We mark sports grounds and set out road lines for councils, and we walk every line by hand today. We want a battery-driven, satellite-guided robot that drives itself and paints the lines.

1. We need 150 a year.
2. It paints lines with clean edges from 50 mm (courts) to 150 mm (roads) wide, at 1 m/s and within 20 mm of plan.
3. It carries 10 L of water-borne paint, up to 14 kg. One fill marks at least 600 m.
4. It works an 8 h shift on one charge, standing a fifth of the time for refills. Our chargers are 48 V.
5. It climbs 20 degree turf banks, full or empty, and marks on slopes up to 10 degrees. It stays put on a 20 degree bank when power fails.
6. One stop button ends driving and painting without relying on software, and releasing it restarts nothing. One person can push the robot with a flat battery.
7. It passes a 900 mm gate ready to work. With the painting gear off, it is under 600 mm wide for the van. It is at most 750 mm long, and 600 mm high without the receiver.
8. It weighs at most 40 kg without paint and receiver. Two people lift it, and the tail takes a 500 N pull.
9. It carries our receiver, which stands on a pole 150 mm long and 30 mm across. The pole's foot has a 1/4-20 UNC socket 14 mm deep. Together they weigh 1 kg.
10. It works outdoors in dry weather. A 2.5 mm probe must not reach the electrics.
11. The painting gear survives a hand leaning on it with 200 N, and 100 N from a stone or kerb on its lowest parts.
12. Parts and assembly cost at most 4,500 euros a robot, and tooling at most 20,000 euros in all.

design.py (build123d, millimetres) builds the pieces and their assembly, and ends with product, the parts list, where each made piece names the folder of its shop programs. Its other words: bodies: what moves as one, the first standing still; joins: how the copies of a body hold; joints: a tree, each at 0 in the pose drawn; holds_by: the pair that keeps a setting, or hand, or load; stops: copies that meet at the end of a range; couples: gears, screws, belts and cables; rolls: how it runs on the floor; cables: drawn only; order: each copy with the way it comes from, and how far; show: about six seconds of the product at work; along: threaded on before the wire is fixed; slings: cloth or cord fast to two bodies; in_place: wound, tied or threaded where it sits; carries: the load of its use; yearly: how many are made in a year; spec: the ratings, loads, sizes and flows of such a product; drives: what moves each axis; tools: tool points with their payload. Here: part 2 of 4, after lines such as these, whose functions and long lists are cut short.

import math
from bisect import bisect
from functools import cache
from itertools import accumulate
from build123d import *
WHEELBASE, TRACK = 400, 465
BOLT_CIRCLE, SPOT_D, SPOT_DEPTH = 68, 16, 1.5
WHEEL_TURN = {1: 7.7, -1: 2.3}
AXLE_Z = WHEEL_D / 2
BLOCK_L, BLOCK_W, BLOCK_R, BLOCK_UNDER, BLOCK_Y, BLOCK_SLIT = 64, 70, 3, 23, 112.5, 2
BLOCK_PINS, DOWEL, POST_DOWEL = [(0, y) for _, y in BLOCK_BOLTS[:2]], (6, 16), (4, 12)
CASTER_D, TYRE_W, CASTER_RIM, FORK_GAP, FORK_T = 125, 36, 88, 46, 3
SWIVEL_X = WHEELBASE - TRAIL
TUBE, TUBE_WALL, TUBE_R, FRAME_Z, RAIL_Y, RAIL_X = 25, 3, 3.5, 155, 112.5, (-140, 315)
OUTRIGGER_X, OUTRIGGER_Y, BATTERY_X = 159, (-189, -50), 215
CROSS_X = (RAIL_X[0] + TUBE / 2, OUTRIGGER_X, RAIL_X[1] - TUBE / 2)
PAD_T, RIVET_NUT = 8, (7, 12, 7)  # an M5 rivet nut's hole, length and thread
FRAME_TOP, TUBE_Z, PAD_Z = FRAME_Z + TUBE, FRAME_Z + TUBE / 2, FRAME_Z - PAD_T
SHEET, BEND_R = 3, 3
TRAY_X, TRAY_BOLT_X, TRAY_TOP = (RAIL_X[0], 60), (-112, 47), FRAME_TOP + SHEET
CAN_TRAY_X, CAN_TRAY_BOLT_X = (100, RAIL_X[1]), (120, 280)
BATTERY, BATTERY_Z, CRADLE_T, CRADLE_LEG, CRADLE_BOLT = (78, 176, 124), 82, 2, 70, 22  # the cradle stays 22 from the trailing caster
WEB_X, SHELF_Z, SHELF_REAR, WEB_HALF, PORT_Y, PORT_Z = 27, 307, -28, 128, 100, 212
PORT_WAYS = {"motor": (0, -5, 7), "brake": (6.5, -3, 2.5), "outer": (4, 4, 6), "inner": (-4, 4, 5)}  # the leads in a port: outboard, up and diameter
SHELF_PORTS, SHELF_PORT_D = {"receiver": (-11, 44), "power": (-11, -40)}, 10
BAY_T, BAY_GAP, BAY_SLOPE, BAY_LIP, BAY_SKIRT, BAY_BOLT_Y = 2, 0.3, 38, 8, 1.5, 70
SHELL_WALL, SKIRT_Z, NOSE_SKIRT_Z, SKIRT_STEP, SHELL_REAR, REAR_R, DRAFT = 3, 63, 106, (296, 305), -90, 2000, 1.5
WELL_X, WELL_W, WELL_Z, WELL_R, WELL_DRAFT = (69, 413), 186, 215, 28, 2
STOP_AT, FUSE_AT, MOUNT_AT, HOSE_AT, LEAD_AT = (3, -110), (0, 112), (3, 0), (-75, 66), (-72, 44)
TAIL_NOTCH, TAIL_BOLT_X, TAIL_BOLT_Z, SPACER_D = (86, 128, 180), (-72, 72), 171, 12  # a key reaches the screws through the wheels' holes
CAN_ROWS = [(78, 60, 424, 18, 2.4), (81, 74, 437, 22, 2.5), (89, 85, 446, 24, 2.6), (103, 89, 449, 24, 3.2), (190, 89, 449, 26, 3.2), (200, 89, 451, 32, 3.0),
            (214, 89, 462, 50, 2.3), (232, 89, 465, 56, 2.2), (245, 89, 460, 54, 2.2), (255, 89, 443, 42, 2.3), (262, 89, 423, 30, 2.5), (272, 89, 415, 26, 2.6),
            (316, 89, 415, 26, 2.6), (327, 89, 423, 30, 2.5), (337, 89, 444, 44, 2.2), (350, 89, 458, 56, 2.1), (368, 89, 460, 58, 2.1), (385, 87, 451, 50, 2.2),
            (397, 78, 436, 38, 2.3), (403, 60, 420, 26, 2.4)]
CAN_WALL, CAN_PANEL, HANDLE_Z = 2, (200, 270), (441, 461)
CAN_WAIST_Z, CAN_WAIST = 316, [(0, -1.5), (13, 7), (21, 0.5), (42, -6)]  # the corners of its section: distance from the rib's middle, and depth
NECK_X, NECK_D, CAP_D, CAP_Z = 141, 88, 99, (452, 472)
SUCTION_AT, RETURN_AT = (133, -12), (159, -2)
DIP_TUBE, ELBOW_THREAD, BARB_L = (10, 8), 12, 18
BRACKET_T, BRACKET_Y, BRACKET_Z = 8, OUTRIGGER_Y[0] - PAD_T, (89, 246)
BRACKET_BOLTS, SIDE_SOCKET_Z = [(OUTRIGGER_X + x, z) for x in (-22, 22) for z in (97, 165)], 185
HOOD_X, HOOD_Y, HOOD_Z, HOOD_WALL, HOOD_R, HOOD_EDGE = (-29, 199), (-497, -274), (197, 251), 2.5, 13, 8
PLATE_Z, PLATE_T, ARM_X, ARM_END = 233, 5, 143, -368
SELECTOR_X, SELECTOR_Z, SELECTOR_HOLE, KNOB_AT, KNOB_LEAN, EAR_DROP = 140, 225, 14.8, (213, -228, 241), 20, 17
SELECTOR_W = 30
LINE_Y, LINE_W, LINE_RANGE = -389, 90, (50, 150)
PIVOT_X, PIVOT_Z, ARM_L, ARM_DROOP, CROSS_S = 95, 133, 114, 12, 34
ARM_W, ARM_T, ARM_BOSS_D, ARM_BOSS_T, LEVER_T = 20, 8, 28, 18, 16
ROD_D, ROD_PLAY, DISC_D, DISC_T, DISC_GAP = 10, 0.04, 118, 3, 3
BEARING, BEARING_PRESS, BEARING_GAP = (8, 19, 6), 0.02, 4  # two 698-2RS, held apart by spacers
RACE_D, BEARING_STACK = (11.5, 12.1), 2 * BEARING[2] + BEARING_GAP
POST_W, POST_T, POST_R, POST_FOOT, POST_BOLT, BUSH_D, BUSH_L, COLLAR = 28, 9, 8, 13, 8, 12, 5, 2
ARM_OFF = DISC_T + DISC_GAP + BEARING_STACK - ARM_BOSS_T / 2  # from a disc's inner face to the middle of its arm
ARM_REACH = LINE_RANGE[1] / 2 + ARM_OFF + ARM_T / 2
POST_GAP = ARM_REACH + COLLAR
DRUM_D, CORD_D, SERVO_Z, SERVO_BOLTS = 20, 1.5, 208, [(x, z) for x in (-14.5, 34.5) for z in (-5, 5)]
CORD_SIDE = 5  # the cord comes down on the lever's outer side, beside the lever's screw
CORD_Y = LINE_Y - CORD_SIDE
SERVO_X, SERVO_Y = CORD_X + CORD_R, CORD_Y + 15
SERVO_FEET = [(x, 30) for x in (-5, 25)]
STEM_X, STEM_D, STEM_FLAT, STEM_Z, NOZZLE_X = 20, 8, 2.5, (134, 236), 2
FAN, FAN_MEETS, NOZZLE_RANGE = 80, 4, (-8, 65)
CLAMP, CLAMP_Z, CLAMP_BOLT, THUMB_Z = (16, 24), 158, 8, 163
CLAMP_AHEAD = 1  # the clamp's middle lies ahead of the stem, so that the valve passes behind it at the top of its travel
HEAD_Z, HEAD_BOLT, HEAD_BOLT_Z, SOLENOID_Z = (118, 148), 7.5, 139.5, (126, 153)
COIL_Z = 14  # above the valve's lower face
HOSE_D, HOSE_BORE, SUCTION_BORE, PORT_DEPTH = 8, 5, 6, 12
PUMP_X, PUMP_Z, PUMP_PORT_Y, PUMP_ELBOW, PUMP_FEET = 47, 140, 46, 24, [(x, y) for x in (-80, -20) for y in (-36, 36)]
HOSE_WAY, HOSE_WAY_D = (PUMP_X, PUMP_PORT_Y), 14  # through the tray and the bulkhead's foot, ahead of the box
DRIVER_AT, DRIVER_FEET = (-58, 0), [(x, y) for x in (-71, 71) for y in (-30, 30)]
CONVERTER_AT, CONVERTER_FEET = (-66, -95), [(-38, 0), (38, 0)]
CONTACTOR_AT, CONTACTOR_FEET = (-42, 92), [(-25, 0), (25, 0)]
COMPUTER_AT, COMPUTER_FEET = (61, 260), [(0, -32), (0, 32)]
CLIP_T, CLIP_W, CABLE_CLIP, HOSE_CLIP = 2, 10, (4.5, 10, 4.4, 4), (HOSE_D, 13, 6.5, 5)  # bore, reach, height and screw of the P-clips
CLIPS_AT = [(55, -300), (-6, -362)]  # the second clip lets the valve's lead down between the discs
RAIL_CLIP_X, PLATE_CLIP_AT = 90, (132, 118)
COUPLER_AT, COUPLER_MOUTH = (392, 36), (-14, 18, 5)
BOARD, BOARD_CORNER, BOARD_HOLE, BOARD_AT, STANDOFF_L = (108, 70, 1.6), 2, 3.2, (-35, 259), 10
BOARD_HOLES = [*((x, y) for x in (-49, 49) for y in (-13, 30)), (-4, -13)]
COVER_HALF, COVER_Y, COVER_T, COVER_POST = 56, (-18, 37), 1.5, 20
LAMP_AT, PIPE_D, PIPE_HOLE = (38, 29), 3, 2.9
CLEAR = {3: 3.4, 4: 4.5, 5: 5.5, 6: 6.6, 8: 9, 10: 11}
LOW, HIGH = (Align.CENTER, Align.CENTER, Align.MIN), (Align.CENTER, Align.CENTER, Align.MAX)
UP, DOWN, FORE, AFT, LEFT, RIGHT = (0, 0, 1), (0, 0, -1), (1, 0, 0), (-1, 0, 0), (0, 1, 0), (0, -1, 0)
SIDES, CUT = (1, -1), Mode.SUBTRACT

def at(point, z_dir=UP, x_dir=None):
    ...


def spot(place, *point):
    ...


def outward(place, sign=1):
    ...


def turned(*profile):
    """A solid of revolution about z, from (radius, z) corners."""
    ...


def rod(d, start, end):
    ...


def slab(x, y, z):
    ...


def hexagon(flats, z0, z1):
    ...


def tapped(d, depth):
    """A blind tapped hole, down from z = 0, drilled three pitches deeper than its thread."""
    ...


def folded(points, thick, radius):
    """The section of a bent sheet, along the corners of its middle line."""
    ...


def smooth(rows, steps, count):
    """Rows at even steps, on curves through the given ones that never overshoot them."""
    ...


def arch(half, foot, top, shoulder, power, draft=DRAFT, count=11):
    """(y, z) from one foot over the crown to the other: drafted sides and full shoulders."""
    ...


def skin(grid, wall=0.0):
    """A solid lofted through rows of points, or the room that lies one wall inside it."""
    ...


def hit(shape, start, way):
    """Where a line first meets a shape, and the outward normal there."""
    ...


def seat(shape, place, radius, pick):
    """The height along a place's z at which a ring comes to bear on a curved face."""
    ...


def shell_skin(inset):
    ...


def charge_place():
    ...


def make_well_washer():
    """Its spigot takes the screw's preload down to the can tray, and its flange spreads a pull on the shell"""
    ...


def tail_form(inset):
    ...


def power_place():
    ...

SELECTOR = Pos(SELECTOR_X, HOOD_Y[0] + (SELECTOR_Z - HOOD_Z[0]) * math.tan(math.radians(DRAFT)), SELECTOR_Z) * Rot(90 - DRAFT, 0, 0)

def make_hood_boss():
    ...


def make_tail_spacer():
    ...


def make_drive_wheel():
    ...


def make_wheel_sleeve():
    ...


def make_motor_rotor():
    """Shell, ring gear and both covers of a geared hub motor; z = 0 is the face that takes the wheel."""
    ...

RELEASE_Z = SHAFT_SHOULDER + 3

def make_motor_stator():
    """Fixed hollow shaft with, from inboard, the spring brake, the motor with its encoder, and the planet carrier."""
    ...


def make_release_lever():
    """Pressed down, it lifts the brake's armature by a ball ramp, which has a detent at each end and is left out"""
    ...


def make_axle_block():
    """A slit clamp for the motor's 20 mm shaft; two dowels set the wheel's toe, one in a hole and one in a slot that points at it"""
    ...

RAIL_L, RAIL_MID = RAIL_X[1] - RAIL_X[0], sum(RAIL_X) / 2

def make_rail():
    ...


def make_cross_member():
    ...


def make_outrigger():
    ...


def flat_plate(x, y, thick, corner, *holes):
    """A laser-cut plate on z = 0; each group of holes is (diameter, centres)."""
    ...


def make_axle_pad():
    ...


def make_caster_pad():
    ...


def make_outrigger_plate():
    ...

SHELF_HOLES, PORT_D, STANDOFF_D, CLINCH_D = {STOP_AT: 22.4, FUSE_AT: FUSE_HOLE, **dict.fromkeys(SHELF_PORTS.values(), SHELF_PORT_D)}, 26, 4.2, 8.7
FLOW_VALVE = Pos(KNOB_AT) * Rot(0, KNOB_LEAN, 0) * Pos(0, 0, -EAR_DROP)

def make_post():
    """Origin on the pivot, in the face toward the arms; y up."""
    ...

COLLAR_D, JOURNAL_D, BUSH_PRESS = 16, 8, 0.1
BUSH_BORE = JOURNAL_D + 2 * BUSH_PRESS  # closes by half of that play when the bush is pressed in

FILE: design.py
def make_pivot_bush():
    r = (BUSH_D + BUSH_PRESS) / 2  # pressed into the post, and kept there by the rod's shoulder
    with BuildPart() as bush:
        add(turned((0, -BUSH_L), (r - 0.4, -BUSH_L), (r, 0.4 - BUSH_L), (r, 0), (COLLAR_D / 2, 0), (COLLAR_D / 2, COLLAR), (0, COLLAR)))
        Hole(BUSH_BORE / 2)
    return bush.part


SLEEVE_L, SLEEVE_BORE = LINE_RANGE[0] / 2 + ARM_OFF - ARM_T / 2 - LEVER_T / 2, ROD_D - 0.1


def make_stop_sleeve():
    """Stops an arm at the narrowest line"""
    with BuildPart() as sleeve:
        Cylinder(COLLAR_D / 2, SLEEVE_L, align=LOW)
        Hole(SLEEVE_BORE / 2)
    return sleeve.part


CROSS_ROD_L, ROD_THREAD, PIVOT_SPAN, JOURNAL_L = 2 * ARM_REACH, 8, 2 * ARM_REACH - 0.4, COLLAR + BUSH_L


def make_pivot_rod():
    """Runs on its two journals; the shoulders bear on the bushes' collars"""
    r, journal, shoulder = (ROD_D - ROD_PLAY) / 2, JOURNAL_D / 2, PIVOT_SPAN / 2
    half = [(r, shoulder - 0.3), (r - 0.3, shoulder), (journal, shoulder), (journal, shoulder + JOURNAL_L - 0.5), (journal - 0.5, shoulder + JOURNAL_L), (0, shoulder + JOURNAL_L)]
    with BuildPart() as bar:
        add(turned(*half, *((x, -z) for x, z in half[::-1])))
    return bar.part


def make_cross_rod():
    with BuildPart() as bar:
        Cylinder((ROD_D - ROD_PLAY) / 2, CROSS_ROD_L)
        chamfer(bar.edges().filter_by(GeomType.CIRCLE), 0.5)
        with Locations([at((0, 0, s * CROSS_ROD_L / 2), (0, 0, s)) for s in SIDES]):
            add(tapped(4, ROD_THREAD), mode=CUT)
    return bar.part


CORD_HOLE, CORD_HOLES = 2.5, [(-CROSS_S + 9, s * CORD_SIDE) for s in SIDES]


def make_lever():
    """Joins both rods in the middle; the lift cord runs round its tail, through two holes and into a crimped ferrule."""
    with BuildPart() as lever:
        with BuildSketch():
            with Locations((-CROSS_S / 2, 0)):
                SlotCenterToCenter(CROSS_S, ARM_W)
        extrude(amount=LEVER_T / 2, both=True)
        with Locations((0, 0), (-CROSS_S, 0)):
            Hole(ROD_D / 2)
        chamfer(lever.edges().filter_by(GeomType.CIRCLE).filter_by(lambda e: abs(e.radius - ROD_D / 2) < 0.01), 0.3)
        add([rod(4, (x, 0, 0), (x, ARM_W, 0)) for x in (0, -CROSS_S)], mode=CUT)
        add([rod(CORD_HOLE, (x, -ARM_W, z), (x, ARM_W, z)) for x, z in CORD_HOLES], mode=CUT)
    return lever.part


SHOULDER_D = 17


def arm_outline():
    with BuildSketch() as outline:
        with Locations((-ARM_L / 2, 0)):
            SlotCenterToCenter(ARM_L, ARM_W)
        with Locations((-ARM_L, 0)):
            Circle(ARM_BOSS_D / 2)
        fillet([v for v in outline.vertices() if -ARM_L + 1 < v.X < -ARM_L + ARM_BOSS_D / 2], 4.5)
    return outline.sketch


def make_disc_arm():
    """z points away from the disc. The set screw's hole goes through both edges, so that one arm serves on either side."""
    outline = arm_outline()
    with BuildPart() as arm:
        extrude(outline, ARM_T / 2, both=True)
        with Locations((-ARM_L, 0)):
            Cylinder(ARM_BOSS_D / 2, ARM_BOSS_T)
        with Locations((-ARM_L, 0, ARM_BOSS_T / 2)):
            CounterBoreHole(SHOULDER_D / 2, (BEARING[1] - BEARING_PRESS) / 2, BEARING_STACK)
        with Locations((0, 0), (-CROSS_S, 0)):
            Hole(ROD_D / 2)
        chamfer(arm.edges().filter_by(GeomType.CIRCLE).filter_by(lambda e: abs(e.radius - BEARING[1] / 2) < 0.1).sort_by(Axis.Z)[-1], 0.3)
        add(rod(4, (-CROSS_S, -ARM_W, 0), (-CROSS_S, ARM_W, 0)), mode=CUT)
    return arm.part


def make_disc():
    with BuildPart() as disc:
        Cylinder(DISC_D / 2, DISC_T, align=LOW)
        Hole(BEARING[0] / 2 + 0.1)
    return disc.part


STUB_HEAD, STUB_FLATS, STUB_THREAD, STUB_L, STUB_HOLE = (20, 4), 17, 6, 33, (2.5, 3)
STUB_STACK, STUB_WASHER = DISC_T + DISC_GAP + BEARING_STACK, (6.4, 12, 1.6)
STUB_SEAT = STUB_STACK - 1


def make_stub_axle():
    (head, high), r, stud = STUB_HEAD, BEARING[0] / 2, STUB_THREAD / 2
    with BuildPart() as stub:
        add(turned((0, -high), (head / 2 - 0.5, -high), (head / 2, 0.5 - high), (head / 2, 0), (r, 0), (r, STUB_SEAT - 0.3), (r - 0.3, STUB_SEAT), (stud, STUB_SEAT),
                   (stud, STUB_L - 0.6), (stud - 0.6, STUB_L), (0, STUB_L)))
        with Locations((0, 0, STUB_L)):
            Cylinder(STUB_HOLE[0] / 2, STUB_HOLE[1], align=HIGH, mode=CUT)
        with GridLocations(0, STUB_FLATS + head, 1, 2):
            Box(head, head, high, align=HIGH, mode=CUT)  # for a 17 mm spanner
    return stub.part


DISC_SPACER, SPACER_NOSE = (16, 8.1), 0.5
BEARING_SPACER, BEARING_SLEEVE = (DISC_SPACER[1], RACE_D[0], BEARING_GAP), (SHOULDER_D, BEARING[1] - 0.1, BEARING_GAP)


def make_disc_spacer():
    """Its wide face backs the disc, its nose bears on the inner ring only"""
    (outside, bore), nose, step = DISC_SPACER, RACE_D[0] / 2, DISC_GAP - SPACER_NOSE
    with BuildPart() as spacer:
        add(turned((0, 0), (outside / 2, 0), (outside / 2, step), (nose, step), (nose, DISC_GAP), (0, DISC_GAP)))
        Hole(bore / 2)
    return spacer.part


def make_bearing_spacer():
    """Between the inner rings"""
    return ring(*BEARING_SPACER)


def make_bearing_sleeve():
    """Between the outer rings"""
    return ring(*BEARING_SLEEVE)


SERVO_LEG, SERVO_TOP = 12.5 + SHEET / 2, PLATE_Z - SERVO_Z - SHEET / 2
SERVO_SECTION, SERVO_SPAN, SERVO_WINDOW = [(SERVO_LEG, -11), (SERVO_LEG, SERVO_TOP), (40, SERVO_TOP)], (-21, 41), (-10.5, 30.5, 10.5)


def make_servo_bracket():
    """Origin on the servo's shaft, in its top face"""
    section, (rear, front, high) = folded(SERVO_SECTION, SHEET, BEND_R), SERVO_WINDOW
    with BuildPart() as bracket:
        extrude(Plane.YZ.offset(SERVO_SPAN[0]) * section, SERVO_SPAN[1] - SERVO_SPAN[0], dir=FORE)
        add(slab((rear, front), (0, 20), (-12, high)), mode=CUT)
        add([rod(3, (x, 0, z), (x, 20, z)) for x, z in SERVO_BOLTS], mode=CUT)
        with Locations([(x, y, SERVO_TOP) for x, y in SERVO_FEET]):
            Hole(2, SHEET)
    return bracket.part


DRUM_FLANGE, DRUM_HUB, DRUM_GROOVE, DRUM_BORE, DRUM_SCREW, DRUM_ANCHOR = (28, 12), (16, 8), 8, 6, -10, -11.5


def make_cord_drum():
    """z = 0 is the middle of the groove"""
    (flange, wide), (hub, long), g = DRUM_FLANGE, DRUM_HUB, DRUM_GROOVE / 2
    with BuildPart() as drum:
        add(turned((0, -wide / 2 - long), (hub / 2, -wide / 2 - long), (hub / 2, -wide / 2), (flange / 2, -wide / 2), (flange / 2, -g), (DRUM_D / 2, -g), (DRUM_D / 2, g),
                   (flange / 2, g), (flange / 2, wide / 2), (0, wide / 2)))
        Hole(DRUM_BORE / 2)
        add(rod(3, (0, 0, DRUM_SCREW), (0, -hub, DRUM_SCREW)), mode=CUT)
        add(rod(2, (0, DRUM_ANCHOR, 0), (0, DRUM_ANCHOR, wide)), mode=CUT)  # the cord ends in a ferrule behind this hole
    return drum.part


CLAMP_THREAD = 10


def make_stem_clamp():
    high = PLATE_Z - CLAMP_Z
    with BuildPart() as clamp:
        Box(*CLAMP, high, align=LOW)
        with Locations((-CLAMP_AHEAD, 0)):
            Hole(STEM_D / 2)
        add(rod(4, (0, 0, THUMB_Z - CLAMP_Z), (CLAMP[0], 0, THUMB_Z - CLAMP_Z)), mode=CUT)
        with Locations([(-CLAMP_AHEAD, s * CLAMP_BOLT, high) for s in SIDES]):
            add(tapped(4, CLAMP_THREAD), mode=CUT)
    return clamp.part


STEM_PLAY, STEM_SCREW_Z = 0.04, 141
STEM_FLATS = [(STEM_SCREW_Z - 3, STEM_SCREW_Z + 3), (THUMB_Z - 2 + NOZZLE_RANGE[0], THUMB_Z + 2 + NOZZLE_RANGE[1])]


def make_stem():
    """Hardened. The thumb screw runs on the long flat, whose ends stop the head"""
    with BuildPart() as stem:
        Cylinder((STEM_D - STEM_PLAY) / 2, STEM_Z[1] - STEM_Z[0], align=LOW)
        chamfer(stem.edges().filter_by(GeomType.CIRCLE), 0.5)
        add([slab((STEM_FLAT, STEM_D), (-STEM_D, STEM_D), (low - STEM_Z[0], high - STEM_Z[0])) for low, high in STEM_FLATS], mode=CUT)
    return stem.part


def make_valve_block():
    low, high = HEAD_Z
    with BuildPart() as block:
        Box(*CLAMP, high - low, align=LOW)
        with Locations((0, 0, high - low)):
            Cylinder(STEM_D / 2, high - STEM_Z[0], align=HIGH, mode=CUT)
        add(rod(4, (0, 0, STEM_SCREW_Z - low), (CLAMP[0], 0, STEM_SCREW_Z - low)), mode=CUT)
        add([rod(CLEAR[4], (-CLAMP[0], s * HEAD_BOLT, HEAD_BOLT_Z - low), (CLAMP[0], s * HEAD_BOLT, HEAD_BOLT_Z - low)) for s in SIDES], mode=CUT)
    return block.part


def make_control_board():
    return flat_plate((-BOARD[0] / 2, BOARD[0] / 2), (-BOARD[1] / 2, BOARD[1] / 2), BOARD[2], BOARD_CORNER, (BOARD_HOLE, BOARD_HOLES))


COVER_LID, COVER_RIM = BOARD[2] + COVER_POST + COVER_T / 2, SHEET - STANDOFF_L + 0.5
COVER_SIDE, COVER_ROOF = COVER_HALF + COVER_T / 2, COVER_Y[1] + COVER_T / 2
COVER_SECTIONS = [[(-COVER_SIDE, COVER_RIM), (-COVER_SIDE, COVER_LID), (COVER_SIDE, COVER_LID), (COVER_SIDE, COVER_RIM)],
                  [(COVER_Y[0], COVER_LID), (COVER_ROOF, COVER_LID), (COVER_ROOF, COVER_RIM)]]
COVER_HOLES = [(CLEAR[3], BOARD_HOLES), (PIPE_HOLE, [LAMP_AT])]


def make_board_cover():
    """Keeps drips off the board, and ends above the row of sockets, so that every plug goes in and out with the cover on"""
    along, across = (folded(section, COVER_T, COVER_T) for section in COVER_SECTIONS)
    with BuildPart() as cover:
        extrude(Plane.XZ.offset(-COVER_Y[0]) * along, COVER_Y[1] - COVER_T - COVER_Y[0], dir=LEFT)
        extrude(Plane.YZ * across, COVER_HALF - COVER_T, both=True)
        for d, centres in COVER_HOLES:
            with Locations([(x, y, COVER_LID) for x, y in centres]):
                Hole(d / 2, COVER_T)
    return cover.part


# ---------------------------------------------------------------- bought: paint circuit

def push_port(mouth, way, reach, d=15, clear=HOSE_BORE):
    """A push-in port for the 8 mm hose: its barrel with the collet, and its bore."""
    place = at(mouth, way)
    barrel = turned((0, 0), (6, 0), (6, -1.5), (5.2, -1.5), (5.2, -3), (d / 2 - 1, -3), (d / 2, -4), (d / 2, -reach), (0, -reach))
    bore = turned((0, 1), (HOSE_D / 2, 1), (HOSE_D / 2, -PORT_DEPTH), (clear / 2, -PORT_DEPTH), (clear / 2, -reach - 1), (0, -reach - 1))
    return place * barrel, place * bore


def ribbed(d, z0, z1, count, rib):
    """A cylinder with straight grip ribs."""
    with BuildSketch(Plane.XY.offset(z0)) as section:
        Circle(d / 2 - rib / 2)
        with PolarLocations(d / 2 - rib / 2, count):
            Circle(rib / 2)
    return extrude(section.sketch, z1 - z0)


def make_paint_can():
    steps = [math.dist(a[:3], b[:3]) for a, b in zip(CAN_ROWS, CAN_ROWS[1:])]
    grid = [[Vector(x, y, z) for y, z in arch(half, WELL_Z - 5, top, shoulder, power, 0, 8)] for x, half, top, shoulder, power in smooth(CAN_ROWS, steps, 60)]
    rear, front, half = CAN_ROWS[0][0], CAN_ROWS[-1][0], CAN_ROWS[4][1]
    middle, wall, top = (rear + front) / 2, CAN_WALL, CAN_ROWS[4][2]

    def body(inset):
        hull = skin(grid, inset)
        with BuildPart() as foot:
            with BuildSketch(Plane.XY.offset(WELL_Z + inset)), Locations((middle, 0)):
                RectangleRounded(front - rear + (-2 * inset or 2), 2 * half + 2, 20)
            extrude(amount=300)
            fillet(foot.edges().group_by(Axis.Z)[0], 14)
            with BuildSketch(Plane.XY.offset(WELL_Z)), Locations((middle, 0)):
                RectangleRounded(front - rear - 60 + 2 * inset, 2 * half - 56 + 2 * inset, 16)
            extrude(amount=5 + inset, mode=CUT)  # the pushed-up bottom
        with BuildPart() as waist:  # two blended grooves with a rib between them, which run out at the label's panel
            with BuildLine(Plane.XY.offset(CAN_WAIST_Z)) as ring:
                FilletPolyline((rear, -half), (front, -half), (front, half), (rear, half), radius=26, close=True)
            with BuildSketch(Plane.YZ.offset(middle)):
                with BuildLine():
                    wave = [(depth + inset - half, CAN_WAIST_Z + s * away) for s, corners in zip(SIDES, (CAN_WAIST[::-1], CAN_WAIST[1:])) for away, depth in corners]
                    FilletPolyline(wave, radius=[12, 5, 12, 5, 12])
                    Polyline(wave[-1], (-half - 8, wave[-1][1]), (-half - 8, wave[0][1]), wave[0])
                make_face()
            sweep(path=ring.wire())
            with BuildSketch(Plane.XY.offset(WELL_Z)), Locations((sum(CAN_PANEL) / 2, 0)):
                RectangleRounded(CAN_PANEL[1] - CAN_PANEL[0] + 10 - 2 * inset, 2 * (half + 0.5 - inset), 8 - inset)
            extrude(amount=200, mode=CUT)
        return (hull & foot.part) - waist.part

    outside, inside = body(0), body(wall)
    with BuildPart() as handle:
        with BuildSketch(Plane.YZ.offset(238)), Locations((0, sum(HANDLE_Z) / 2)):
            RectangleRounded(26, HANDLE_Z[1] - HANDLE_Z[0], 7)
        extrude(amount=122)
        with Locations([(x, s * 24, HANDLE_Z[1] + 7) for x in range(266, 340, 17) for s in SIDES]):
            Sphere(18, mode=CUT)
    with BuildPart() as can:
        add([outside, handle.part, rod(NECK_D, (NECK_X, 0, top - 5), (NECK_X, 0, CAP_Z[1] - 3))])
        add([inside, rod(NECK_D - 9, (NECK_X, 0, top - 12), (NECK_X, 0, CAP_Z[1]))], mode=CUT)
    return can.part


def make_can_cap():
    high = CAP_Z[1] - CAP_Z[0]
    with BuildPart() as cap:
        Cylinder(CAP_D / 2, high, align=LOW)
        fillet(cap.edges().group_by(Axis.Z)[-1], 3)
        with PolarLocations(CAP_D / 2 + 12.5, 12):
            Cylinder(14, 3 * high, mode=CUT)  # finger flutes
        Cylinder(NECK_D / 2, high - 3, align=LOW, mode=CUT)
        for (x, y), d in ((SUCTION_AT, 13.5), (RETURN_AT, HOSE_D - 0.3), ((NECK_X + 8, 24), 2)):  # for the elbow, the return hose and air
            with Locations((x - NECK_X, y)):
                Hole(d / 2)
    return cap.part


def make_cap_elbow():
    """Held in the cap by a nut on its G1/4 thread; below that, two barbs stretch the dip tube by 1 mm"""
    (barrel, bore), r, tip = push_port((16, 0, 8), FORE, 16, 14, SUCTION_BORE), DIP_TUBE[1] / 2, -ELBOW_THREAD - BARB_L
    tail = turned((0, tip), (r - 0.2, tip), (r + 0.5, tip + 4), (r, tip + 4), (r + 0.5, tip + 8), (r, tip + 8), (r, -ELBOW_THREAD), (0, -ELBOW_THREAD))
    with BuildPart() as elbow:
        add([barrel, rod(14, (0, 0, 0), (0, 0, 15)), hexagon(16, 0, 1), rod(13, (0, 0, -ELBOW_THREAD), (0, 0, 0)), tail])
        add([bore, rod(SUCTION_BORE, (0, 0, tip), (0, 0, 11.5))], mode=CUT)
    return elbow.part


def make_dip_clamp():
    """An ear clamp, pinched shut behind the barbs"""
    r = DIP_TUBE[0] / 2 - 0.15
    with BuildPart() as clamp:
        with BuildSketch():
            Circle(r + 0.5)
            with Locations((r + 1.5, 0)):
                RectangleRounded(4, 5, 1)
                RectangleRounded(3, 4, 0.5, mode=CUT)
            Circle(r, mode=CUT)
        extrude(amount=2.5, both=True)
    return clamp.part


UNION_L = 32


def make_hose_union():
    half = UNION_L / 2
    nuts = [Pos(0, 0, low) * chamfered_hexagon(flats, high - low) for flats, low, high in ((13, 1 - half, -4), (14, -2.5, 2.5), (13, 4, half - 1))]
    with BuildPart() as union:
        Cylinder(5.5, UNION_L)
        add(nuts)
        Hole(SUCTION_BORE / 2)
        add([rod(HOSE_D, (0, 0, s * half), (0, 0, s * (half - PORT_DEPTH))) for s in SIDES], mode=CUT)
    return union.part


STRAINER_PORT, STRAINER_FLUTES = 33, 16


def make_strainer_body():
    """z along the bowl; the paint enters beside the mesh and leaves through its middle."""
    ends = [at((STRAINER_PORT, 0, 4), FORE), at((-STRAINER_PORT, 0, -8), AFT)]
    collet = turned((0, 0), (6, 0), (6, -1.5), (5.2, -1.5), (5.2, -2.5), (8, -2.5), (8, -5), (9.5, -5.5), (9.5, -11), (8.5, -11.5), (8.5, -15), (6.5, -17), (6.5, -22), (0, -22))
    bores = [push_port(end.position, outward(end), reach, clear=SUCTION_BORE)[1] for end, reach in zip(ends, (23, STRAINER_PORT))]
    with BuildPart() as body:
        with BuildSketch(Plane.XZ):
            with BuildLine():
                Polyline((0, -12), (0, 30), (13, 30), (13, 21), (16, 21), (16, 2))
                EllipticalCenterArc((0, 2), 16, 14, start_angle=-90, arc_size=90)
            make_face()
        revolve(axis=Axis.Z)
        add([*(end * collet for end in ends), rod(13, (0, 0, -8), (-12, 0, -8))])
        with Locations((0, 0, -8)):
            Sphere(7)
        add([*bores, rod(22.5, (0, 0, -2), (0, 0, 31)), rod(8, (0, 0, -11.5), (0, 0, 0))], mode=CUT)
    return body.part


def make_strainer_cap():
    """A faceted band, then a fluted grip with a shallow dome."""
    with BuildPart() as cap:
        with BuildSketch(Plane.XZ):
            with BuildLine():
                Polyline((0, 46), (0, 21), (15, 21), (15, 42.5), (14, 43.5))
                RadiusArc((14, 43.5), (0, 46), -42)
            make_face()
        revolve(axis=Axis.Z)
        with Locations((0, 0, 34)), PolarLocations(19.2, STRAINER_FLUTES):
            Cylinder(5, 14, align=LOW, mode=CUT)
        with BuildSketch(Plane.XY.offset(21)):
            RegularPolygon(16.8, STRAINER_FLUTES)
        extrude(amount=10)
        add([rod(26, (0, 0, 20), (0, 0, 30)), rod(22.5, (0, 0, 29), (0, 0, 42))], mode=CUT)
    return cap.part

def make_strainer_mesh():
    with BuildPart() as mesh:
        add(turned((6.5, -2), (7.5, -2), (7.5, 42), (6.5, 42)))
        with Locations([(0, 0, z) for z in (9, 20, 31)]), PolarLocations(7, 6):
            Box(4, 4, 8, mode=CUT)
    return mesh.part


def make_pump():
    """Three-chamber diaphragm pump, hanging by its rubber feet; origin between the ports, the motor aft and the pressure switch ahead."""
    top, y = FRAME_TOP - PUMP_Z, PUMP_PORT_Y
    inlet, outlet = push_port((0, y, PUMP_ELBOW), UP, PUMP_ELBOW, clear=SUCTION_BORE), push_port((PUMP_ELBOW, -y, 0), FORE, PUMP_ELBOW)
    with BuildPart() as pump:
        add([rod(52, (14, 0, 0), (-20, 0, 0)), rod(44, (-20, 0, 0), (-90, 0, 0)), rod(18, (-90, 0, 0), (-94, 0, 0)), slab((14, 30), (-12, 12), (-10, 10)),
             rod(16, (0, -y - 8, 0), (0, y + 8, 0)), inlet[0], outlet[0], slab((-82, -24), (-12, 12), (16, top - 6)), slab((-88, -12), (-44, 44), (top - 8, top - 5))])
        add([rod(14, (x, k, top - 9.5), (x, k, top)) for x, k in PUMP_FEET])
        add([rod(6, (17, 21 * math.cos(a), 21 * math.sin(a)), (14, 21 * math.cos(a), 21 * math.sin(a))) for a in map(math.radians, (30, 150, 270))])
        add([inlet[1], outlet[1], rod(SUCTION_BORE + 1, (0, -y - 4, 0), (0, y + 4, 0)), *(rod(CLEAR[4], (x, k, top - 10), (x, k, top)) for x, k in PUMP_FEET)], mode=CUT)
    return pump.part


FLOW_PORT, SPILL_PORT, SPILL_WAY, SEAT_Z = (26, -24), (-17, -17, -42), Vector(-1, -1, 0).normalized(), -29


def make_flow_valve():
    """Bypass regulator: paint passes straight through, and above the set pressure the poppet spills the rest to the can"""
    ports = [*(push_port((s * FLOW_PORT[0], 0, FLOW_PORT[1]), (s, 0, 0), FLOW_PORT[0]) for s in SIDES), push_port(SPILL_PORT, SPILL_WAY, 24)]
    with BuildPart() as valve:
        add([rod(18, (0, 0, -51), (0, 0, -SHEET)), rod(12, (0, 0, -SHEET), (0, 0, 7)), *(p[0] for p in ports)])
        add([*(p[1] for p in ports), rod(5.06, (0, 0, -6), (0, 0, 8)), rod(9.06, (0, 0, -9.05), (0, 0, -5.95)), rod(2.56, (0, 0, -19), (0, 0, -9)),
             rod(13, (0, 0, SEAT_Z), (0, 0, -19)), rod(6, (0, 0, SPILL_PORT[2] - 3), (0, 0, SEAT_Z))], mode=CUT)
    return valve.part


def make_flow_stem():
    """The setting screw with the poppet on its seat; the spring between them is left out"""
    with BuildPart() as stem:
        add([rod(5, (0, 0, -6), (0, 0, 19)), rod(9, (0, 0, -9), (0, 0, -6)), rod(2.5, (0, 0, SEAT_Z + 1), (0, 0, -9)), rod(9, (0, 0, SEAT_Z + 0.03), (0, 0, SEAT_Z + 2))])
        add(slab((-3, 3), (-3, -1.8), (9, 20)), mode=CUT)
    return stem.part


TEE_PORT, TEE_BRANCH = 26, (6, 26, -15)


def make_return_tee():
    """Joins the regulator's spill to the return, under the hood"""
    root = (TEE_BRANCH[0], 0, TEE_BRANCH[2])
    ports = [*(push_port((0, s * TEE_PORT, 0), (0, s, 0), TEE_PORT) for s in SIDES), push_port(TEE_BRANCH, LEFT, TEE_PORT + 6)]
    with BuildPart() as tee:
        add([rod(11, (0, 0, 0), root), *(p[0] for p in ports)])
        add([ports[0][1], ports[1][1], push_port(TEE_BRANCH, LEFT, TEE_PORT + 2)[1], rod(4.5, (0, 0, 0), root)], mode=CUT)
    return tee.part


def make_flow_knob():
    grip = ribbed(20.5, 13, 23, 30, 1.2)
    with BuildPart() as knob:
        add([grip, rod(19, (0, 0, 10), (0, 0, 24))])
        add([rod(5, (0, 0, 9), (0, 0, 19)) - slab((-3, 3), (-3, -1.8), (9, 20)), rod(15, (0, 0, 23), (0, 0, 25))], mode=CUT)
    return knob.part


BALL_Z, SELECTOR_PORT = -26, 33


def make_selector_body():
    """Three-way valve: the common port lies behind the ball, spray to the rear, return to the front."""
    z, x = BALL_Z, SELECTOR_PORT
    ports = [push_port((-x, 0, z), AFT, x), push_port((0, 0, z - 30), DOWN, 30), push_port((x, 0, z - 22), DOWN, 22)]
    with BuildPart() as body:
        add([slab((-SELECTOR_W / 2, SELECTOR_W / 2), (-11, 11), (z - 11, z + 11)), rod(20, (0, 0, z + 11), (0, 0, -HOOD_WALL)), rod(14, (0, 0, -HOOD_WALL), (0, 0, 7)),
             rod(15.5, (0, 0, z), (x + 8, 0, z)), *(p[0] for p in ports)])
        add([*(p[1] for p in ports), rod(HOSE_BORE, (0, 0, z), (x + 2, 0, z)), rod(14.06, (0, 0, z - 7.03), (0, 0, z + 7.03)), rod(6.06, (0, 0, z), (0, 0, 8))], mode=CUT)
        add(rod(13, (0, 0, -11.1), (0, 0, -8.9)) & slab((-7, 7), (-7, 1), (-12, -8)), mode=CUT)  # half a turn for the stop lug
    return body.part


def make_selector_plug():
    z = BALL_Z
    with BuildPart() as plug:
        add([rod(14, (0, 0, z - 7), (0, 0, z + 7)), rod(6, (0, 0, z), (0, 0, 19)), slab((-6, 0), (-1, 1), (-11, -9))])
        add([rod(HOSE_BORE, (0, 0, z - 8), (0, 0, z + 3)), rod(HOSE_BORE, (0, 0, z), (-8, 0, z)), slab((-4, 4), (-4, -2.2), (9, 20))], mode=CUT)
    return plug.part


def make_selector_handle():
    with BuildPart() as handle:
        with BuildSketch(Plane.XY.offset(15)):
            with BuildLine():
                FilletPolyline((-18, 0), (-12, -4.5), (0, -7.5), (29, -5), (29, 5), (0, 7.5), (-12, 4.5), radius=[0.6, 3, 8, 1, 1, 8, 3], close=True)
            make_face()
        extrude(amount=9)
        add(rod(14, (0, 0, 7.5), (0, 0, 15)))
        add(rod(6, (0, 0, 7), (0, 0, 19)) - slab((-4, 4), (-4, -2.2), (9, 20)), mode=CUT)
    return handle.part


def make_solenoid_valve():
    """Stainless body with G1/4 ports above and below; origin on the lower face."""
    high, face = SOLENOID_Z[1] - SOLENOID_Z[0], STEM_X - CLAMP[0] / 2 - NOZZLE_X
    with BuildPart() as valve:
        add([slab((-11, face), (-11, 11), (0, high)), rod(9, (-46, 0, COIL_Z), (-11, 0, COIL_Z))])
        add([rod(HOSE_BORE, (0, 0, 0), (0, 0, high)), rod(13, (0, 0, 0), (0, 0, 9)), rod(13, (0, 0, high - 9), (0, 0, high)),
             *(rod(4, (face, s * HEAD_BOLT, HEAD_BOLT_Z - SOLENOID_Z[0]), (face - 11, s * HEAD_BOLT, HEAD_BOLT_Z - SOLENOID_Z[0])) for s in SIDES)], mode=CUT)
    return valve.part


def make_solenoid_coil():
    with BuildPart() as coil:
        with BuildSketch(Plane.YZ.offset(-44)), Locations((0, COIL_Z)):
            RectangleRounded(22, 28, 3)
        extrude(amount=33)
        add(slab((-42, -22), (-7, 7), (COIL_Z + 14, COIL_Z + 16)))
        for k in range(3):  # ribbed grommet of the lead
            add(rod(11 - 2 * k, (-36, 0, COIL_Z + 16 + 1.5 * k), (-36, 0, COIL_Z + 17.5 + 1.5 * k)))
        add(rod(9, (-46, 0, COIL_Z), (-11, 0, COIL_Z)), mode=CUT)
    return coil.part


FITTING_H = 26


def make_hose_fitting():
    barrel, bore = push_port((0, 0, FITTING_H), UP, FITTING_H, 13.5)
    with BuildPart() as fitting:
        add([barrel, rod(13, (0, 0, -7), (0, 0, 0)), hexagon(15, 6, 16)])
        add([bore, rod(HOSE_BORE, (0, 0, -7), (0, 0, 0))], mode=CUT)
    return fitting.part


NOZZLE_L = 27


def make_nozzle():
    """Holder with tip filter and anti-drip diaphragm, twist cap and flat fan tip; the fan lies across the line."""
    with BuildPart() as nozzle:
        add([rod(13, (0, 0, 7), (0, 0, 0)), hexagon(17, -7, 0), turned((0, -7), (8, -7), (8, -10), (10.5, -10), (10.5, -21), (8, -23), (4, -23), (3.5, -NOZZLE_L), (0, -NOZZLE_L)),
             slab((-2, 2), (-14, 14), (-20, -11))])
        add([rod(HOSE_BORE, (0, 0, 7), (0, 0, -22)), rod(1.5, (0, 0, -21), (0, 0, -NOZZLE_L)), slab((-0.5, 0.5), (-5, 5), (-NOZZLE_L, 1.5 - NOZZLE_L))], mode=CUT)
    return nozzle.part


def hose(start, end, *points, bore=HOSE_BORE):
    """An 8 mm hose from inside one port to inside the other. A port is (mouth, way out, length inside it); a point that is an axis gives the way too."""
    (a, out, first), (b, back, last) = start, end
    stops = [a + out * 2, *(p.position if isinstance(p, Axis) else Vector(p) for p in points), b + back * 2]
    ways = [out, *(given.direction if isinstance(given, Axis) else ((q - p).normalized() + (r - q).normalized()).normalized()
                   for given, p, q, r in zip(points, stops, stops[1:], stops[2:])), -back]
    edges = [Edge.make_line(a - out * first, stops[0])]
    for p, q, u, v in zip(stops, stops[1:], ways, ways[1:]):  # two tangent arcs from each point to the next
        along, bent = (q - p).dot(u + v), 2 * (1 - u.dot(v))
        if bent < 1e-9:
            edges.append(Edge.make_line(p, q))
            continue
        reach = (math.sqrt(along ** 2 + bent * (q - p).length ** 2) - along) / bent
        joint = (p + q + (u - v) * reach) / 2
        edges += [Edge.make_tangent_arc(p, u, joint), Edge.make_tangent_arc(q, -v, joint)]
    path = Wire([*edges, Edge.make_line(stops[-1], b - back * last)])
    with BuildPart() as tube:
        with BuildSketch(Plane(a - out * first, z_dir=out)):
            Circle(HOSE_D / 2)
            Circle(bore / 2, mode=CUT)
        sweep(path=path)
    return tube.part


def port(place, mouth, way, inside=PORT_DEPTH):
    return spot(place, *mouth), spot(place, *way) - place.position, inside


def through_clip(place, way):
    _, reach, height, _ = HOSE_CLIP
    return [Axis(*port(place, (reach, way * y, height), (0, way, 0))[:2]) for y in (-CLIP_W / 2, CLIP_W / 2)]


PUMP = Pos(PUMP_X, 0, PUMP_Z)
HOSE_CLIPS = [at((RAIL_CLIP_X, -RAIL_Y, FRAME_Z), DOWN, FORE), at((PLATE_CLIP_AT[0], OUTRIGGER_Y[0], PLATE_CLIP_AT[1]), LEFT, AFT)]
ELBOW = at((*SUCTION_AT, CAP_Z[1]), UP, (-0.6, -0.8, 0))
UNION = at((68, -42, 433), (0.62, -0.04, 0.78))
STRAINER = at((9, -46, 389), (0.31, -0.93, -0.2), (0.8805, 0.2, 0.4348))
FLOW = FLOW_VALVE * Rot(0, 0, 45)
SOLENOID = Pos(NOZZLE_X, LINE_Y, SOLENOID_Z[0])
FITTING = Pos(NOZZLE_X, LINE_Y, SOLENOID_Z[1])
RETURN_X = SELECTOR_X + SELECTOR_PORT
TEE = Pos(RETURN_X, -350, 224)


def make_dip_tube():
    with BuildPart() as tube:
        Cylinder(DIP_TUBE[0] / 2, CAP_Z[1] - ELBOW_THREAD - WELL_Z - 12, align=HIGH)
        Hole(DIP_TUBE[1] / 2)
    return tube.part


def make_cap_hose():
    return hose(port(ELBOW, (16, 0, 8), FORE), port(UNION, (0, 0, UNION_L / 2), UP), (112, -38, 478), (95, -44, 465), bore=SUCTION_BORE)


def make_strainer_hose():
    return hose(port(UNION, (0, 0, -UNION_L / 2), DOWN), port(STRAINER, (STRAINER_PORT, 0, 4), FORE), bore=SUCTION_BORE)


def make_suction_hose():
    """Under the deck it runs over the shelf and down ahead of the web, outside the electrics' box"""
    return hose(port(STRAINER, (-STRAINER_PORT, 0, -8), AFT), port(PUMP, (0, PUMP_PORT_Y, PUMP_ELBOW), UP), (-50, -45, 368), (-88, -38, 366), (-117, -20, 368),
                (-127, 8, 370), (-114, 40, 366), (-91, 60, 351), (*HOSE_AT, 329), (-54, 69, 314), (-25, 70, 315.5), (14, 68, 317), (41, 63, 306), (51, 56, 277), (48, 49, 235),
                Axis((*HOSE_WAY, TRAY_TOP + 10), DOWN), bore=SUCTION_BORE)


def make_pressure_hose():
    """Clipped to the rail and the outrigger plate as far as it runs beside the wheel"""
    return hose(port(PUMP, (PUMP_ELBOW, -PUMP_PORT_Y, 0), FORE), port(FLOW, (FLOW_PORT[0], 0, FLOW_PORT[1]), FORE), (102, -64, 142), *through_clip(HOSE_CLIPS[0], 1), (116, -168, 148),
                *through_clip(HOSE_CLIPS[1], -1), (126, -176, 84), (147, -174, 67), (172, -175, 62), (199, -177, 69), (221, -179, 85), (237, -183, 115), (241, -188, 152), (234, -193, 182))


def make_feed_hose():
    return hose(port(FLOW, (-FLOW_PORT[0], 0, FLOW_PORT[1]), AFT), port(SELECTOR, (0, 0, BALL_Z - 30), DOWN), (168, -268, 211), (164, -310, 211), (163, -368, 213), (150, -404, 220))


def make_spray_hose():
    return hose(port(SELECTOR, (-SELECTOR_PORT, 0, BALL_Z), AFT), port(FITTING, (0, 0, FITTING_H), UP), (60, -470, 224), (15, -462, 223), (-10, -436, 223), (-7, LINE_Y - 12, 217), (1, LINE_Y - 1, 198))


def make_selector_hose():
    return hose(port(SELECTOR, (SELECTOR_PORT, 0, BALL_Z - 22), DOWN), port(TEE, (0, -TEE_PORT, 0), RIGHT))


def make_spill_hose():
    return hose(port(FLOW, SPILL_PORT, SPILL_WAY), port(TEE, TEE_BRANCH, LEFT), (190, -282, 190))


def make_return_hose():
    mouth = (Vector(*RETURN_AT, CAP_Z[1] - 4), Vector(UP), 30)
    return hose(port(TEE, (0, TEE_PORT, 0), LEFT), mouth, (RETURN_X, -280, 225), (RETURN_X, -250, 232), (RETURN_X, -240, 262),
                (RETURN_X, -222, 320), (RETURN_X, -170, 378), (171, -115, 423), (166, -72, 460), (162, -48, 475), (160, -31, 485), (159, -11, 485))


# ---------------------------------------------------------------- bought: electrics

def make_battery():
    """13S3P pack of 21700 cells with its protection board and thermistor; plugs at its rear and front"""
    with BuildPart() as pack:
        Box(*BATTERY, align=LOW)
        fillet(pack.edges().filter_by(Axis.Z), 5)
        add([slab((-BATTERY[0] / 2 - 12, 0), (50, 70), (42, 52)), slab((0, BATTERY[0] / 2 + 6), (18, 28), (105, 113))])
    return pack.part


def footed_case(size, feet, foot):
    """A case on a base plate with holes for M4 screws; foot is the plate's size."""
    with BuildPart() as case:
        Box(*size, align=LOW)
        fillet(case.edges().filter_by(Axis.Z), 3)
        Box(*foot, align=LOW)
        with Locations(feet):
            Hole(CLEAR[4] / 2)
    return case.part


def make_motor_driver():
    housing = footed_case((130, 90, 31), DRIVER_FEET, (150, 90, 5.5))
    with BuildPart() as driver:
        add(housing)
        with Locations((0, 0, 31)), GridLocations(0, 8, 1, 10):
            Box(132, 4, 12, mode=CUT)
        add([*(slab((20, 56), sorted((s * 45, s * 53)), (10, 22)) for s in SIDES), slab((-14, 10), (45, 53), (10, 22)), slab((-8, 8), (-51, -45), (14, 22))])  # motors, supply, CAN
    return driver.part


def make_converter():
    housing = footed_case((64, 48, 32), CONVERTER_FEET, (86, 22, 5))
    with BuildPart() as converter:
        add(housing)
        with Locations((0, 0, 32)), GridLocations(0, 6, 1, 7):
            Box(66, 3, 8, mode=CUT)
    return converter.part


def make_contactor():
    housing = footed_case((38, 34, 40), CONTACTOR_FEET, (60, 16, 5))
    with BuildPart() as contactor:
        add([housing, *(rod(6, (s * 9, 0, 40), (s * 9, 0, 47)) for s in SIDES)])
    return contactor.part


def make_computer():
    housing = footed_case((72, 52, 26), COMPUTER_FEET, (40, 74, 5))
    with BuildPart() as computer:
        add([housing, *(rod(11, (x, 0, 26), (x, 0, 33)) for x in (-18, 18))])
    return computer.part


def make_stop_guard():
    high = 47
    with BuildPart() as guard:
        add(turned((11.2, 0), (23.5, 0), (23.5, 22), (21.5, high), (19.5, high), (21, 22), (21, 10), (11.2, 10)))
        with BuildSketch(Plane.XZ):
            with BuildLine():
                FilletPolyline((-30, -1), (30, -1), (30, 19), (20, 27), (13, high), (-13, high), (-20, 27), (-30, 19), radius=[0, 0, 0, 10, 5, 5, 10, 0], close=True)
            make_face()
        extrude(amount=30, both=True, mode=Mode.INTERSECT)
    return guard.part


def make_stop_button():
    """For a 22 mm panel hole; z = 0 on the shelf. It stands inside its guard"""
    with BuildPart() as button:
        add(turned((0, -38), (10, -38), (10, -14), (11, -14), (11, 10), (14, 10), (14, 16), (8, 17), (8, 26), (14.5, 27), (14.5, 33), (11, 37), (0, 39)))
    return button.part


def make_fuse_holder():
    with BuildPart() as holder:
        add(turned((0, -44), (7, -44), (7, -14), (8, -14), (8, 0), (11, 0), (11, 4), (9, 4), (9, 13), (8, 14), (0, 14)))
        add(slab((-1, 1), (-6, 6), (12, 15)), mode=CUT)
    return holder.part


def make_power_button():
    with BuildPart() as button:
        add(turned((0, -22), (5, -22), (5, -13), (6, -13), (6, 0), (7.5, 0), (7.5, 2), (6, 3), (4.5, 3), (4.5, 6), (0, 6.5)))
    return button.part


def make_charge_socket():
    with BuildPart() as socket:
        add(turned((0, -16), (6.5, -16), (6.5, -11), (8, -11), (8, 0), (11, 0), (11, 10), (9.5, 13), (0, 14)))  # with its dust cap
    return socket.part


def coupler_nose(grip=0.0):
    x, y, z = COUPLER_MOUTH
    return slab((x - 6, x + 6), (y - 8, y), (z - 3 - grip, z + 3 + grip)) - slab((x + 4, x + 6), (y - 8, y), (z + 1, z + 4))  # one corner keys it


def make_charge_coupler():
    """Ends the battery's charging lead on the caster pad; the screw is on the origin"""
    x, y, z = COUPLER_MOUTH
    with BuildPart() as coupler:
        add([slab((x - 8, x + 8), (-8, y), (0, 2 * z)), slab((x, 5), (-5, 5), (0, CLIP_T))])
        add([coupler_nose(), rod(CLEAR[4], (0, 0, 0), (0, 0, CLIP_T))], mode=CUT)
    return coupler.part


def make_charge_plug():
    """On the shell's lead; a hand reaches it from below, beside the caster"""
    x, y, z = COUPLER_MOUTH
    with BuildPart() as plug:
        add([coupler_nose(0.03), slab((x - 8, x + 8), (y, y + 18), (0, 2 * z))])
    return plug.part


def make_side_socket():
    with BuildPart() as socket:
        add(turned((0, -18), (6.5, -18), (6.5, -14), (8, -14), (8, 0), (10, 0), (10, 2.5), (6, 2.5), (6, 12), (4, 12), (4, 4), (0, 4)))
    return socket.part


def make_side_plug():
    grip = ribbed(16, 4, 16, 16, 1.2)
    with BuildPart() as plug:
        add([grip, turned((0, 16), (6.5, 16), (6.5, 34), (4, 42), (0, 42))])
        add(rod(12, (0, 0, 3), (0, 0, 12)), mode=CUT)
    return plug.part


def make_receiver_plug():
    with BuildPart() as plug:
        add(turned((0, 0), (4.7, 0), (4.7, 7), (4.2, 7), (4.2, 8), (4.7, 8), (4.7, 17), (3.5, 18), (3.5, 26), (2.8, 26), (2.8, 20), (0, 20)))
        with Locations((0, 0, 6)), PolarLocations(4.7, 10):
            Box(0.8, 0.8, 8, align=LOW, mode=CUT)  # the sleeve's chequered grip
        add([turned((4.3, z), (5, z), (5, z + 0.6), (4.3, z + 0.6)) for z in (4.5, 10.5, 13.4)], mode=CUT)
    return plug.part


def make_plug_boot():
    with BuildPart() as boot:
        add(turned((0, 0), (4.5, 0), (4.5, -9), *((r - cut, z - k) for r, z in ((4.2, -11), (3.8, -15), (3.4, -19)) for cut, k in ((0, 0), (1, 0), (1, 1.5), (0, 1.5))), (3, -25), (0, -25)))
    return boot.part


def make_servo_case():
    """z along the shaft, z = 0 in the top face."""
    with BuildPart() as case:
        add([slab((-10, 30), (-10, 10), (-40, 0)), slab((-18, 38), (-9, 9), (-12.5, -10))])
        with Locations(SERVO_BOLTS):
            Hole(CLEAR[3] / 2)
        add([rod(6.06, (0, 0, -4), (0, 0, 1)), rod(12.06, (0, 0, -8.05), (0, 0, -3.95))], mode=CUT)
    return case.part


def make_servo_shaft():
    with BuildPart() as shaft:
        add([rod(DRUM_BORE - 0.02, (0, 0, -4), (0, 0, 18)), rod(12, (0, 0, -8), (0, 0, -4))])
        add(slab((-4, 4), (-4, -2.5), (1.5, 19)), mode=CUT)
    return shaft.part


def grommet(hole, bore, panel=SHEET):
    r, t = hole / 2, panel / 2
    with BuildPart() as ring:
        add(turned((bore / 2, -t - 1.5), (r + 1, -t - 1.5), (r + 1, -t), (r, -t), (r, t), (r + 2, t), (r + 2, t + 1.5), (bore / 2, t + 1.5)))
    return ring.part


def make_cable_grommet():
    """Split, with a hole for each lead; x is up and y inboard."""
    plug = grommet(PORT_D, 0)
    with BuildPart() as seal:
        add(plug)
        for outboard, up, d in PORT_WAYS.values():
            with Locations((up, -outboard)):
                Hole(d / 2)
    return seal.part


def make_light_pipe():
    """Leads the board's service lamp out through the board cover; it is read with the bay cover off."""
    with BuildPart() as pipe:
        add(turned((0, -COVER_POST), (PIPE_D / 2, -COVER_POST), (PIPE_D / 2, 0), (2, 0), (2, 0.5), (1, 1), (0, 1)))
    return pipe.part


def p_clip(bore, reach, height, screw):
    """The screw is on the origin; the cable or hose runs along y."""
    half = CLIP_W / 2
    loop = [(reach, s * half, height) for s in SIDES]
    with BuildPart() as clip:
        add([slab((-half, reach), (-half, half), (0, CLIP_T)), rod(2 * height - 0.4, *loop)])
        add([rod(bore, *loop), rod(CLEAR[screw], (0, 0, 0), (0, 0, CLIP_T))], mode=CUT)
    return clip.part


# ---------------------------------------------------------------- bought: standard parts

KEY = {3: 2.5, 4: 3, 5: 4, 6: 5, 8: 6}


def shank(d, length):
    tip = min(0.12 * d, 0.6)
    return [(0, -length), (d / 2 - tip, -length), (d / 2, tip - length), (d / 2, 0)]


def socket_screw(d, length):
    r = {3: 5.5, 4: 7, 5: 8.5, 6: 10, 8: 13}[d] / 2
    with BuildPart() as screw:
        add(turned(*shank(d, length), (r, 0), (r, 0.9 * d), (0.9 * r, d), (0, d)))
        add(hexagon(KEY[d], 0.45 * d, d), mode=CUT)
    return screw.part


def button_screw(d, length):
    r, high, key = {3: 5.7, 4: 7.6, 5: 9.5, 6: 10.5, 8: 14}[d] / 2, 0.55 * d, {3: 2, 4: 2.5, 5: 3, 6: 4, 8: 5}[d]
    with BuildPart() as screw:
        with BuildSketch(Plane.XZ):
            with BuildLine():
                Polyline((0.65 * key, high), (0, high), *shank(d, length), (r, 0), (r, 0.15 * high))
                ThreePointArc((r, 0.15 * high), (0.76 * r, 0.66 * high), (0.65 * key, high))
            make_face()
        revolve(axis=Axis.Z)
        add(hexagon(key, 0.4 * high, high), mode=CUT)
    return screw.part


def set_screw(d, length):
    with BuildPart() as screw:
        add(turned(*shank(d, length), (0, 0)))
        add(hexagon(d / 2, -0.39 * length, 0), mode=CUT)
    return screw.part


def chamfered_hexagon(flats, high):
    rise = 0.062 * flats
    return hexagon(flats, 0, high) & turned((0, 0), (flats / 2, 0), (0.58 * flats, rise), (0.58 * flats, high - rise), (flats / 2, high), (0, high))


def nut(d, flats, high, collar=0):
    blank = chamfered_hexagon(flats, high)
    with BuildPart() as part:
        add(blank)
        if collar:
            add(turned((0, high), (0.47 * flats, high), (0.4 * flats, high + collar), (0, high + collar)))
        Hole(d / 2)
    return part.part


def make_caster_bolt():
    head = chamfered_hexagon(16, 6.4)
    with BuildPart() as bolt:
        add([head, turned(*shank(10, 65), (0, 0))])
    return bolt.part


def make_clinch_nut():
    with BuildPart() as clinch:
        add(turned((3, -0.9), (CLINCH_D / 2, -0.9), (CLINCH_D / 2, 0), (5.5, 0), (5.5, 4), (3, 4)))
    return clinch.part


def make_rivet_nut():
    """Its thin sunk head and the bulge behind the wall are left off"""
    d, long, threaded = RIVET_NUT
    with BuildPart() as insert:
        add(turned((2.6, 0), (d / 2, 0), (d / 2, -long), (2.5, -long), (2.5, threaded - long), (2.6, threaded - long)))
    return insert.part


def clinch_stud(d, length):
    with BuildPart() as stud:
        add(turned(*((r, -z) for r, z in shank(d, length)), (0, 0)))
    return stud.part


def dowel(d, length):
    r, tip = d / 2, d / 10
    with BuildPart() as pin:
        add(turned((0, 0), (r - tip, 0), (r, tip), (r, length - tip), (r - tip, length), (0, length)))
    return pin.part


def make_cover_post():
    with BuildPart() as spacer:
        add([hexagon(5.5, 0, COVER_POST), rod(3, (0, 0, -8), (0, 0, 0))])
        add(rod(3, (0, 0, COVER_POST - 7), (0, 0, COVER_POST)), mode=CUT)
    return spacer.part


def ring(bore, outside, high, align=LOW):
    with BuildPart() as part:
        Cylinder(outside / 2, high, align=align)
        Hole(bore / 2)
    return part.part


THUMB_L, BAY_SCREW_L = 11, 16


def thumb_screw(d, length):
    grip = ribbed(14, 0, 8, 10, 2.4)
    with BuildPart() as screw:
        add([grip, rod(d, (0, 0, 0), (0, 0, -length))])
    return screw.part


# ---------------------------------------------------------------- places

WHEEL = {s: at((0, s * TRACK / 2, AXLE_Z), (0, s, 0), UP) * Rot(0, 0, WHEEL_TURN[s]) for s in SIDES}
BLOCK = {s: at((0, s * BLOCK_Y, AXLE_Z), UP, (s, 0, 0)) for s in SIDES}
SWIVEL, CASTER = Pos(SWIVEL_X, 0, PAD_Z), at((WHEELBASE, 0, CASTER_D / 2), LEFT, FORE)
LEVER = at((PIVOT_X, LINE_Y, PIVOT_Z), RIGHT, FORE) * Rot(0, 0, ARM_DROOP)
FLIP = {1: Pos(), -1: Rot(180, 0, 0)}  # the outer arm, then the inner one
ARM = {s: LEVER * FLIP[s] * Pos(0, 0, LINE_W / 2 + ARM_OFF) for s in SIDES}
DISC = {s: ARM[s] * Pos(-ARM_L, 0, -ARM_OFF) for s in SIDES}
POST = {s: at((PIVOT_X, LINE_Y - s * POST_GAP, PIVOT_Z), (0, s, 0), (-s, 0, 0)) for s in SIDES}
SERVO = at((SERVO_X, SERVO_Y, SERVO_Z), RIGHT, FORE)
DRUM = SERVO * Pos(0, 0, SERVO_Y - CORD_Y)
BOARD_PLACE = at((WEB_X + SHEET - STANDOFF_L, *BOARD_AT), AFT, RIGHT)
COMPUTER = at((WEB_X, *COMPUTER_AT), AFT, LEFT)
SIDE_SOCKET = at((OUTRIGGER_X, BRACKET_Y, SIDE_SOCKET_Z), RIGHT, FORE)
PLATE_TOP, ROD_R = PLATE_Z + PLATE_T, (ROD_D - ROD_PLAY) / 2
COUPLER = Pos(*COUPLER_AT, FRAME_Z)
CLIPS = [at((x, y, PLATE_Z), DOWN, way) for (x, y), way in zip(CLIPS_AT, (RIGHT, FORE))]
RELEASE = {s: at((0, s * (TRACK / 2 + RELEASE_Z), AXLE_Z), RIGHT, AFT) for s in SIDES}
ON_ROD = Rot(-90, 0, 0)  # turns a screw's z to the top edge of an arm

if __name__ == "__main__":
    wheel, rotor, stator, block, axle_pad = make_drive_wheel(), make_motor_rotor(), make_motor_stator(), make_axle_block(), make_axle_pad()
    rail, cross_member, tail_spacer, boss = make_rail(), make_cross_member(), make_tail_spacer(), make_hood_boss()
    post, bush, sleeve, arm, disc, stub, disc_spacer = make_post(), make_pivot_bush(), make_stop_sleeve(), make_disc_arm(), make_disc(), make_stub_axle(), make_disc_spacer()
    screw, button, grub, flat, thin_nut = cache(socket_screw), cache(button_screw), cache(set_screw), cache(ring), cache(nut)
    web_grommet, rivet_nut, lock_nut, pin, post_pin = make_cable_grommet(), make_rivet_nut(), nut(4, 7, 3.2, 1.8), dowel(*DOWEL), dowel(*POST_DOWEL)
    bearing_spacer, bearing_sleeve = make_bearing_spacer(), make_bearing_sleeve()
    wheel_sleeve, stud, long_stud, cover_post, fuse_holder, cable_clip = make_wheel_sleeve(), clinch_stud(4, 16), clinch_stud(4, 20), make_cover_post(), make_fuse_holder(), p_clip(*CABLE_CLIP)
    release, well_washer, hose_clip, bay_screw, shelf_grommet = make_release_lever(), make_well_washer(), p_clip(*HOSE_CLIP), thumb_screw(5, BAY_SCREW_L), grommet(SHELF_PORT_D, 4.5)

    tail_seats = [Pos(x, s * (RAIL_Y + TUBE / 2), TAIL_BOLT_Z) * Rot(-90 * s, 0, 0) for s in SIDES for x in TAIL_BOLT_X]
    tail_faces = [place * Pos(0, 0, seat(tail_form(0), place, 5, max)) for place in tail_seats]
    top_seats = [Pos(x, s * RAIL_Y, FRAME_TOP) for s in SIDES for x in (*TRAY_BOLT_X, *CAN_TRAY_BOLT_X)]
    cradle_seats = [at((BATTERY_X + k * CRADLE_BOLT, s * RAIL_Y, FRAME_Z), DOWN) for s in SIDES for k in SIDES]
    bay_seats = [at((RAIL_X[0], s * BAY_BOLT_Y, TUBE_Z), AFT) for s in SIDES]
    wheel_seats = [WHEEL[s] * Rot(0, 0, 45 + 90 * k) * Pos(BOLT_CIRCLE / 2, 0, 0) for s in SIDES for k in range(4)]
    on_deck = lambda x, y: at(*hit(shell_skin(0), (x, y, 400), DOWN)) * Pos(0, 0, -SHELL_WALL / 2)  # the seat of a grommet
    power, charge = power_place(), charge_place()
    deck, deck_up = hit(shell_skin(0), (22, 70, 400), DOWN)
    lead = Vector(1, -0.2, 0)
    loose_plug = at(deck + deck_up * 4.7, lead - deck_up * lead.dot(deck_up)) * Pos(0, 0, -4)
    races = [DISC[s] * Pos(0, 0, DISC_T + DISC_GAP + k * (BEARING[2] + BEARING_GAP)) for s in SIDES for k in range(2)]

    assembly = Compound(children=[
        *[Pos(RAIL_MID, s * RAIL_Y, TUBE_Z) * rail for s in SIDES],  # Rail
        *[at((x, 0, TUBE_Z), UP, LEFT) * cross_member for x in CROSS_X],  # Cross member

        *[Pos(0, s * BLOCK_Y, PAD_Z) * axle_pad for s in SIDES],  # Axle pad
        SWIVEL * make_caster_pad(),  # Caster pad-1
        at((OUTRIGGER_X, sum(OUTRIGGER_Y) / 2, FRAME_Z - TUBE / 2), UP, LEFT) * make_outrigger(),  # Outrigger-1
        at((0, OUTRIGGER_Y[0], 0), RIGHT, FORE) * make_outrigger_plate(),  # Outrigger plate-1
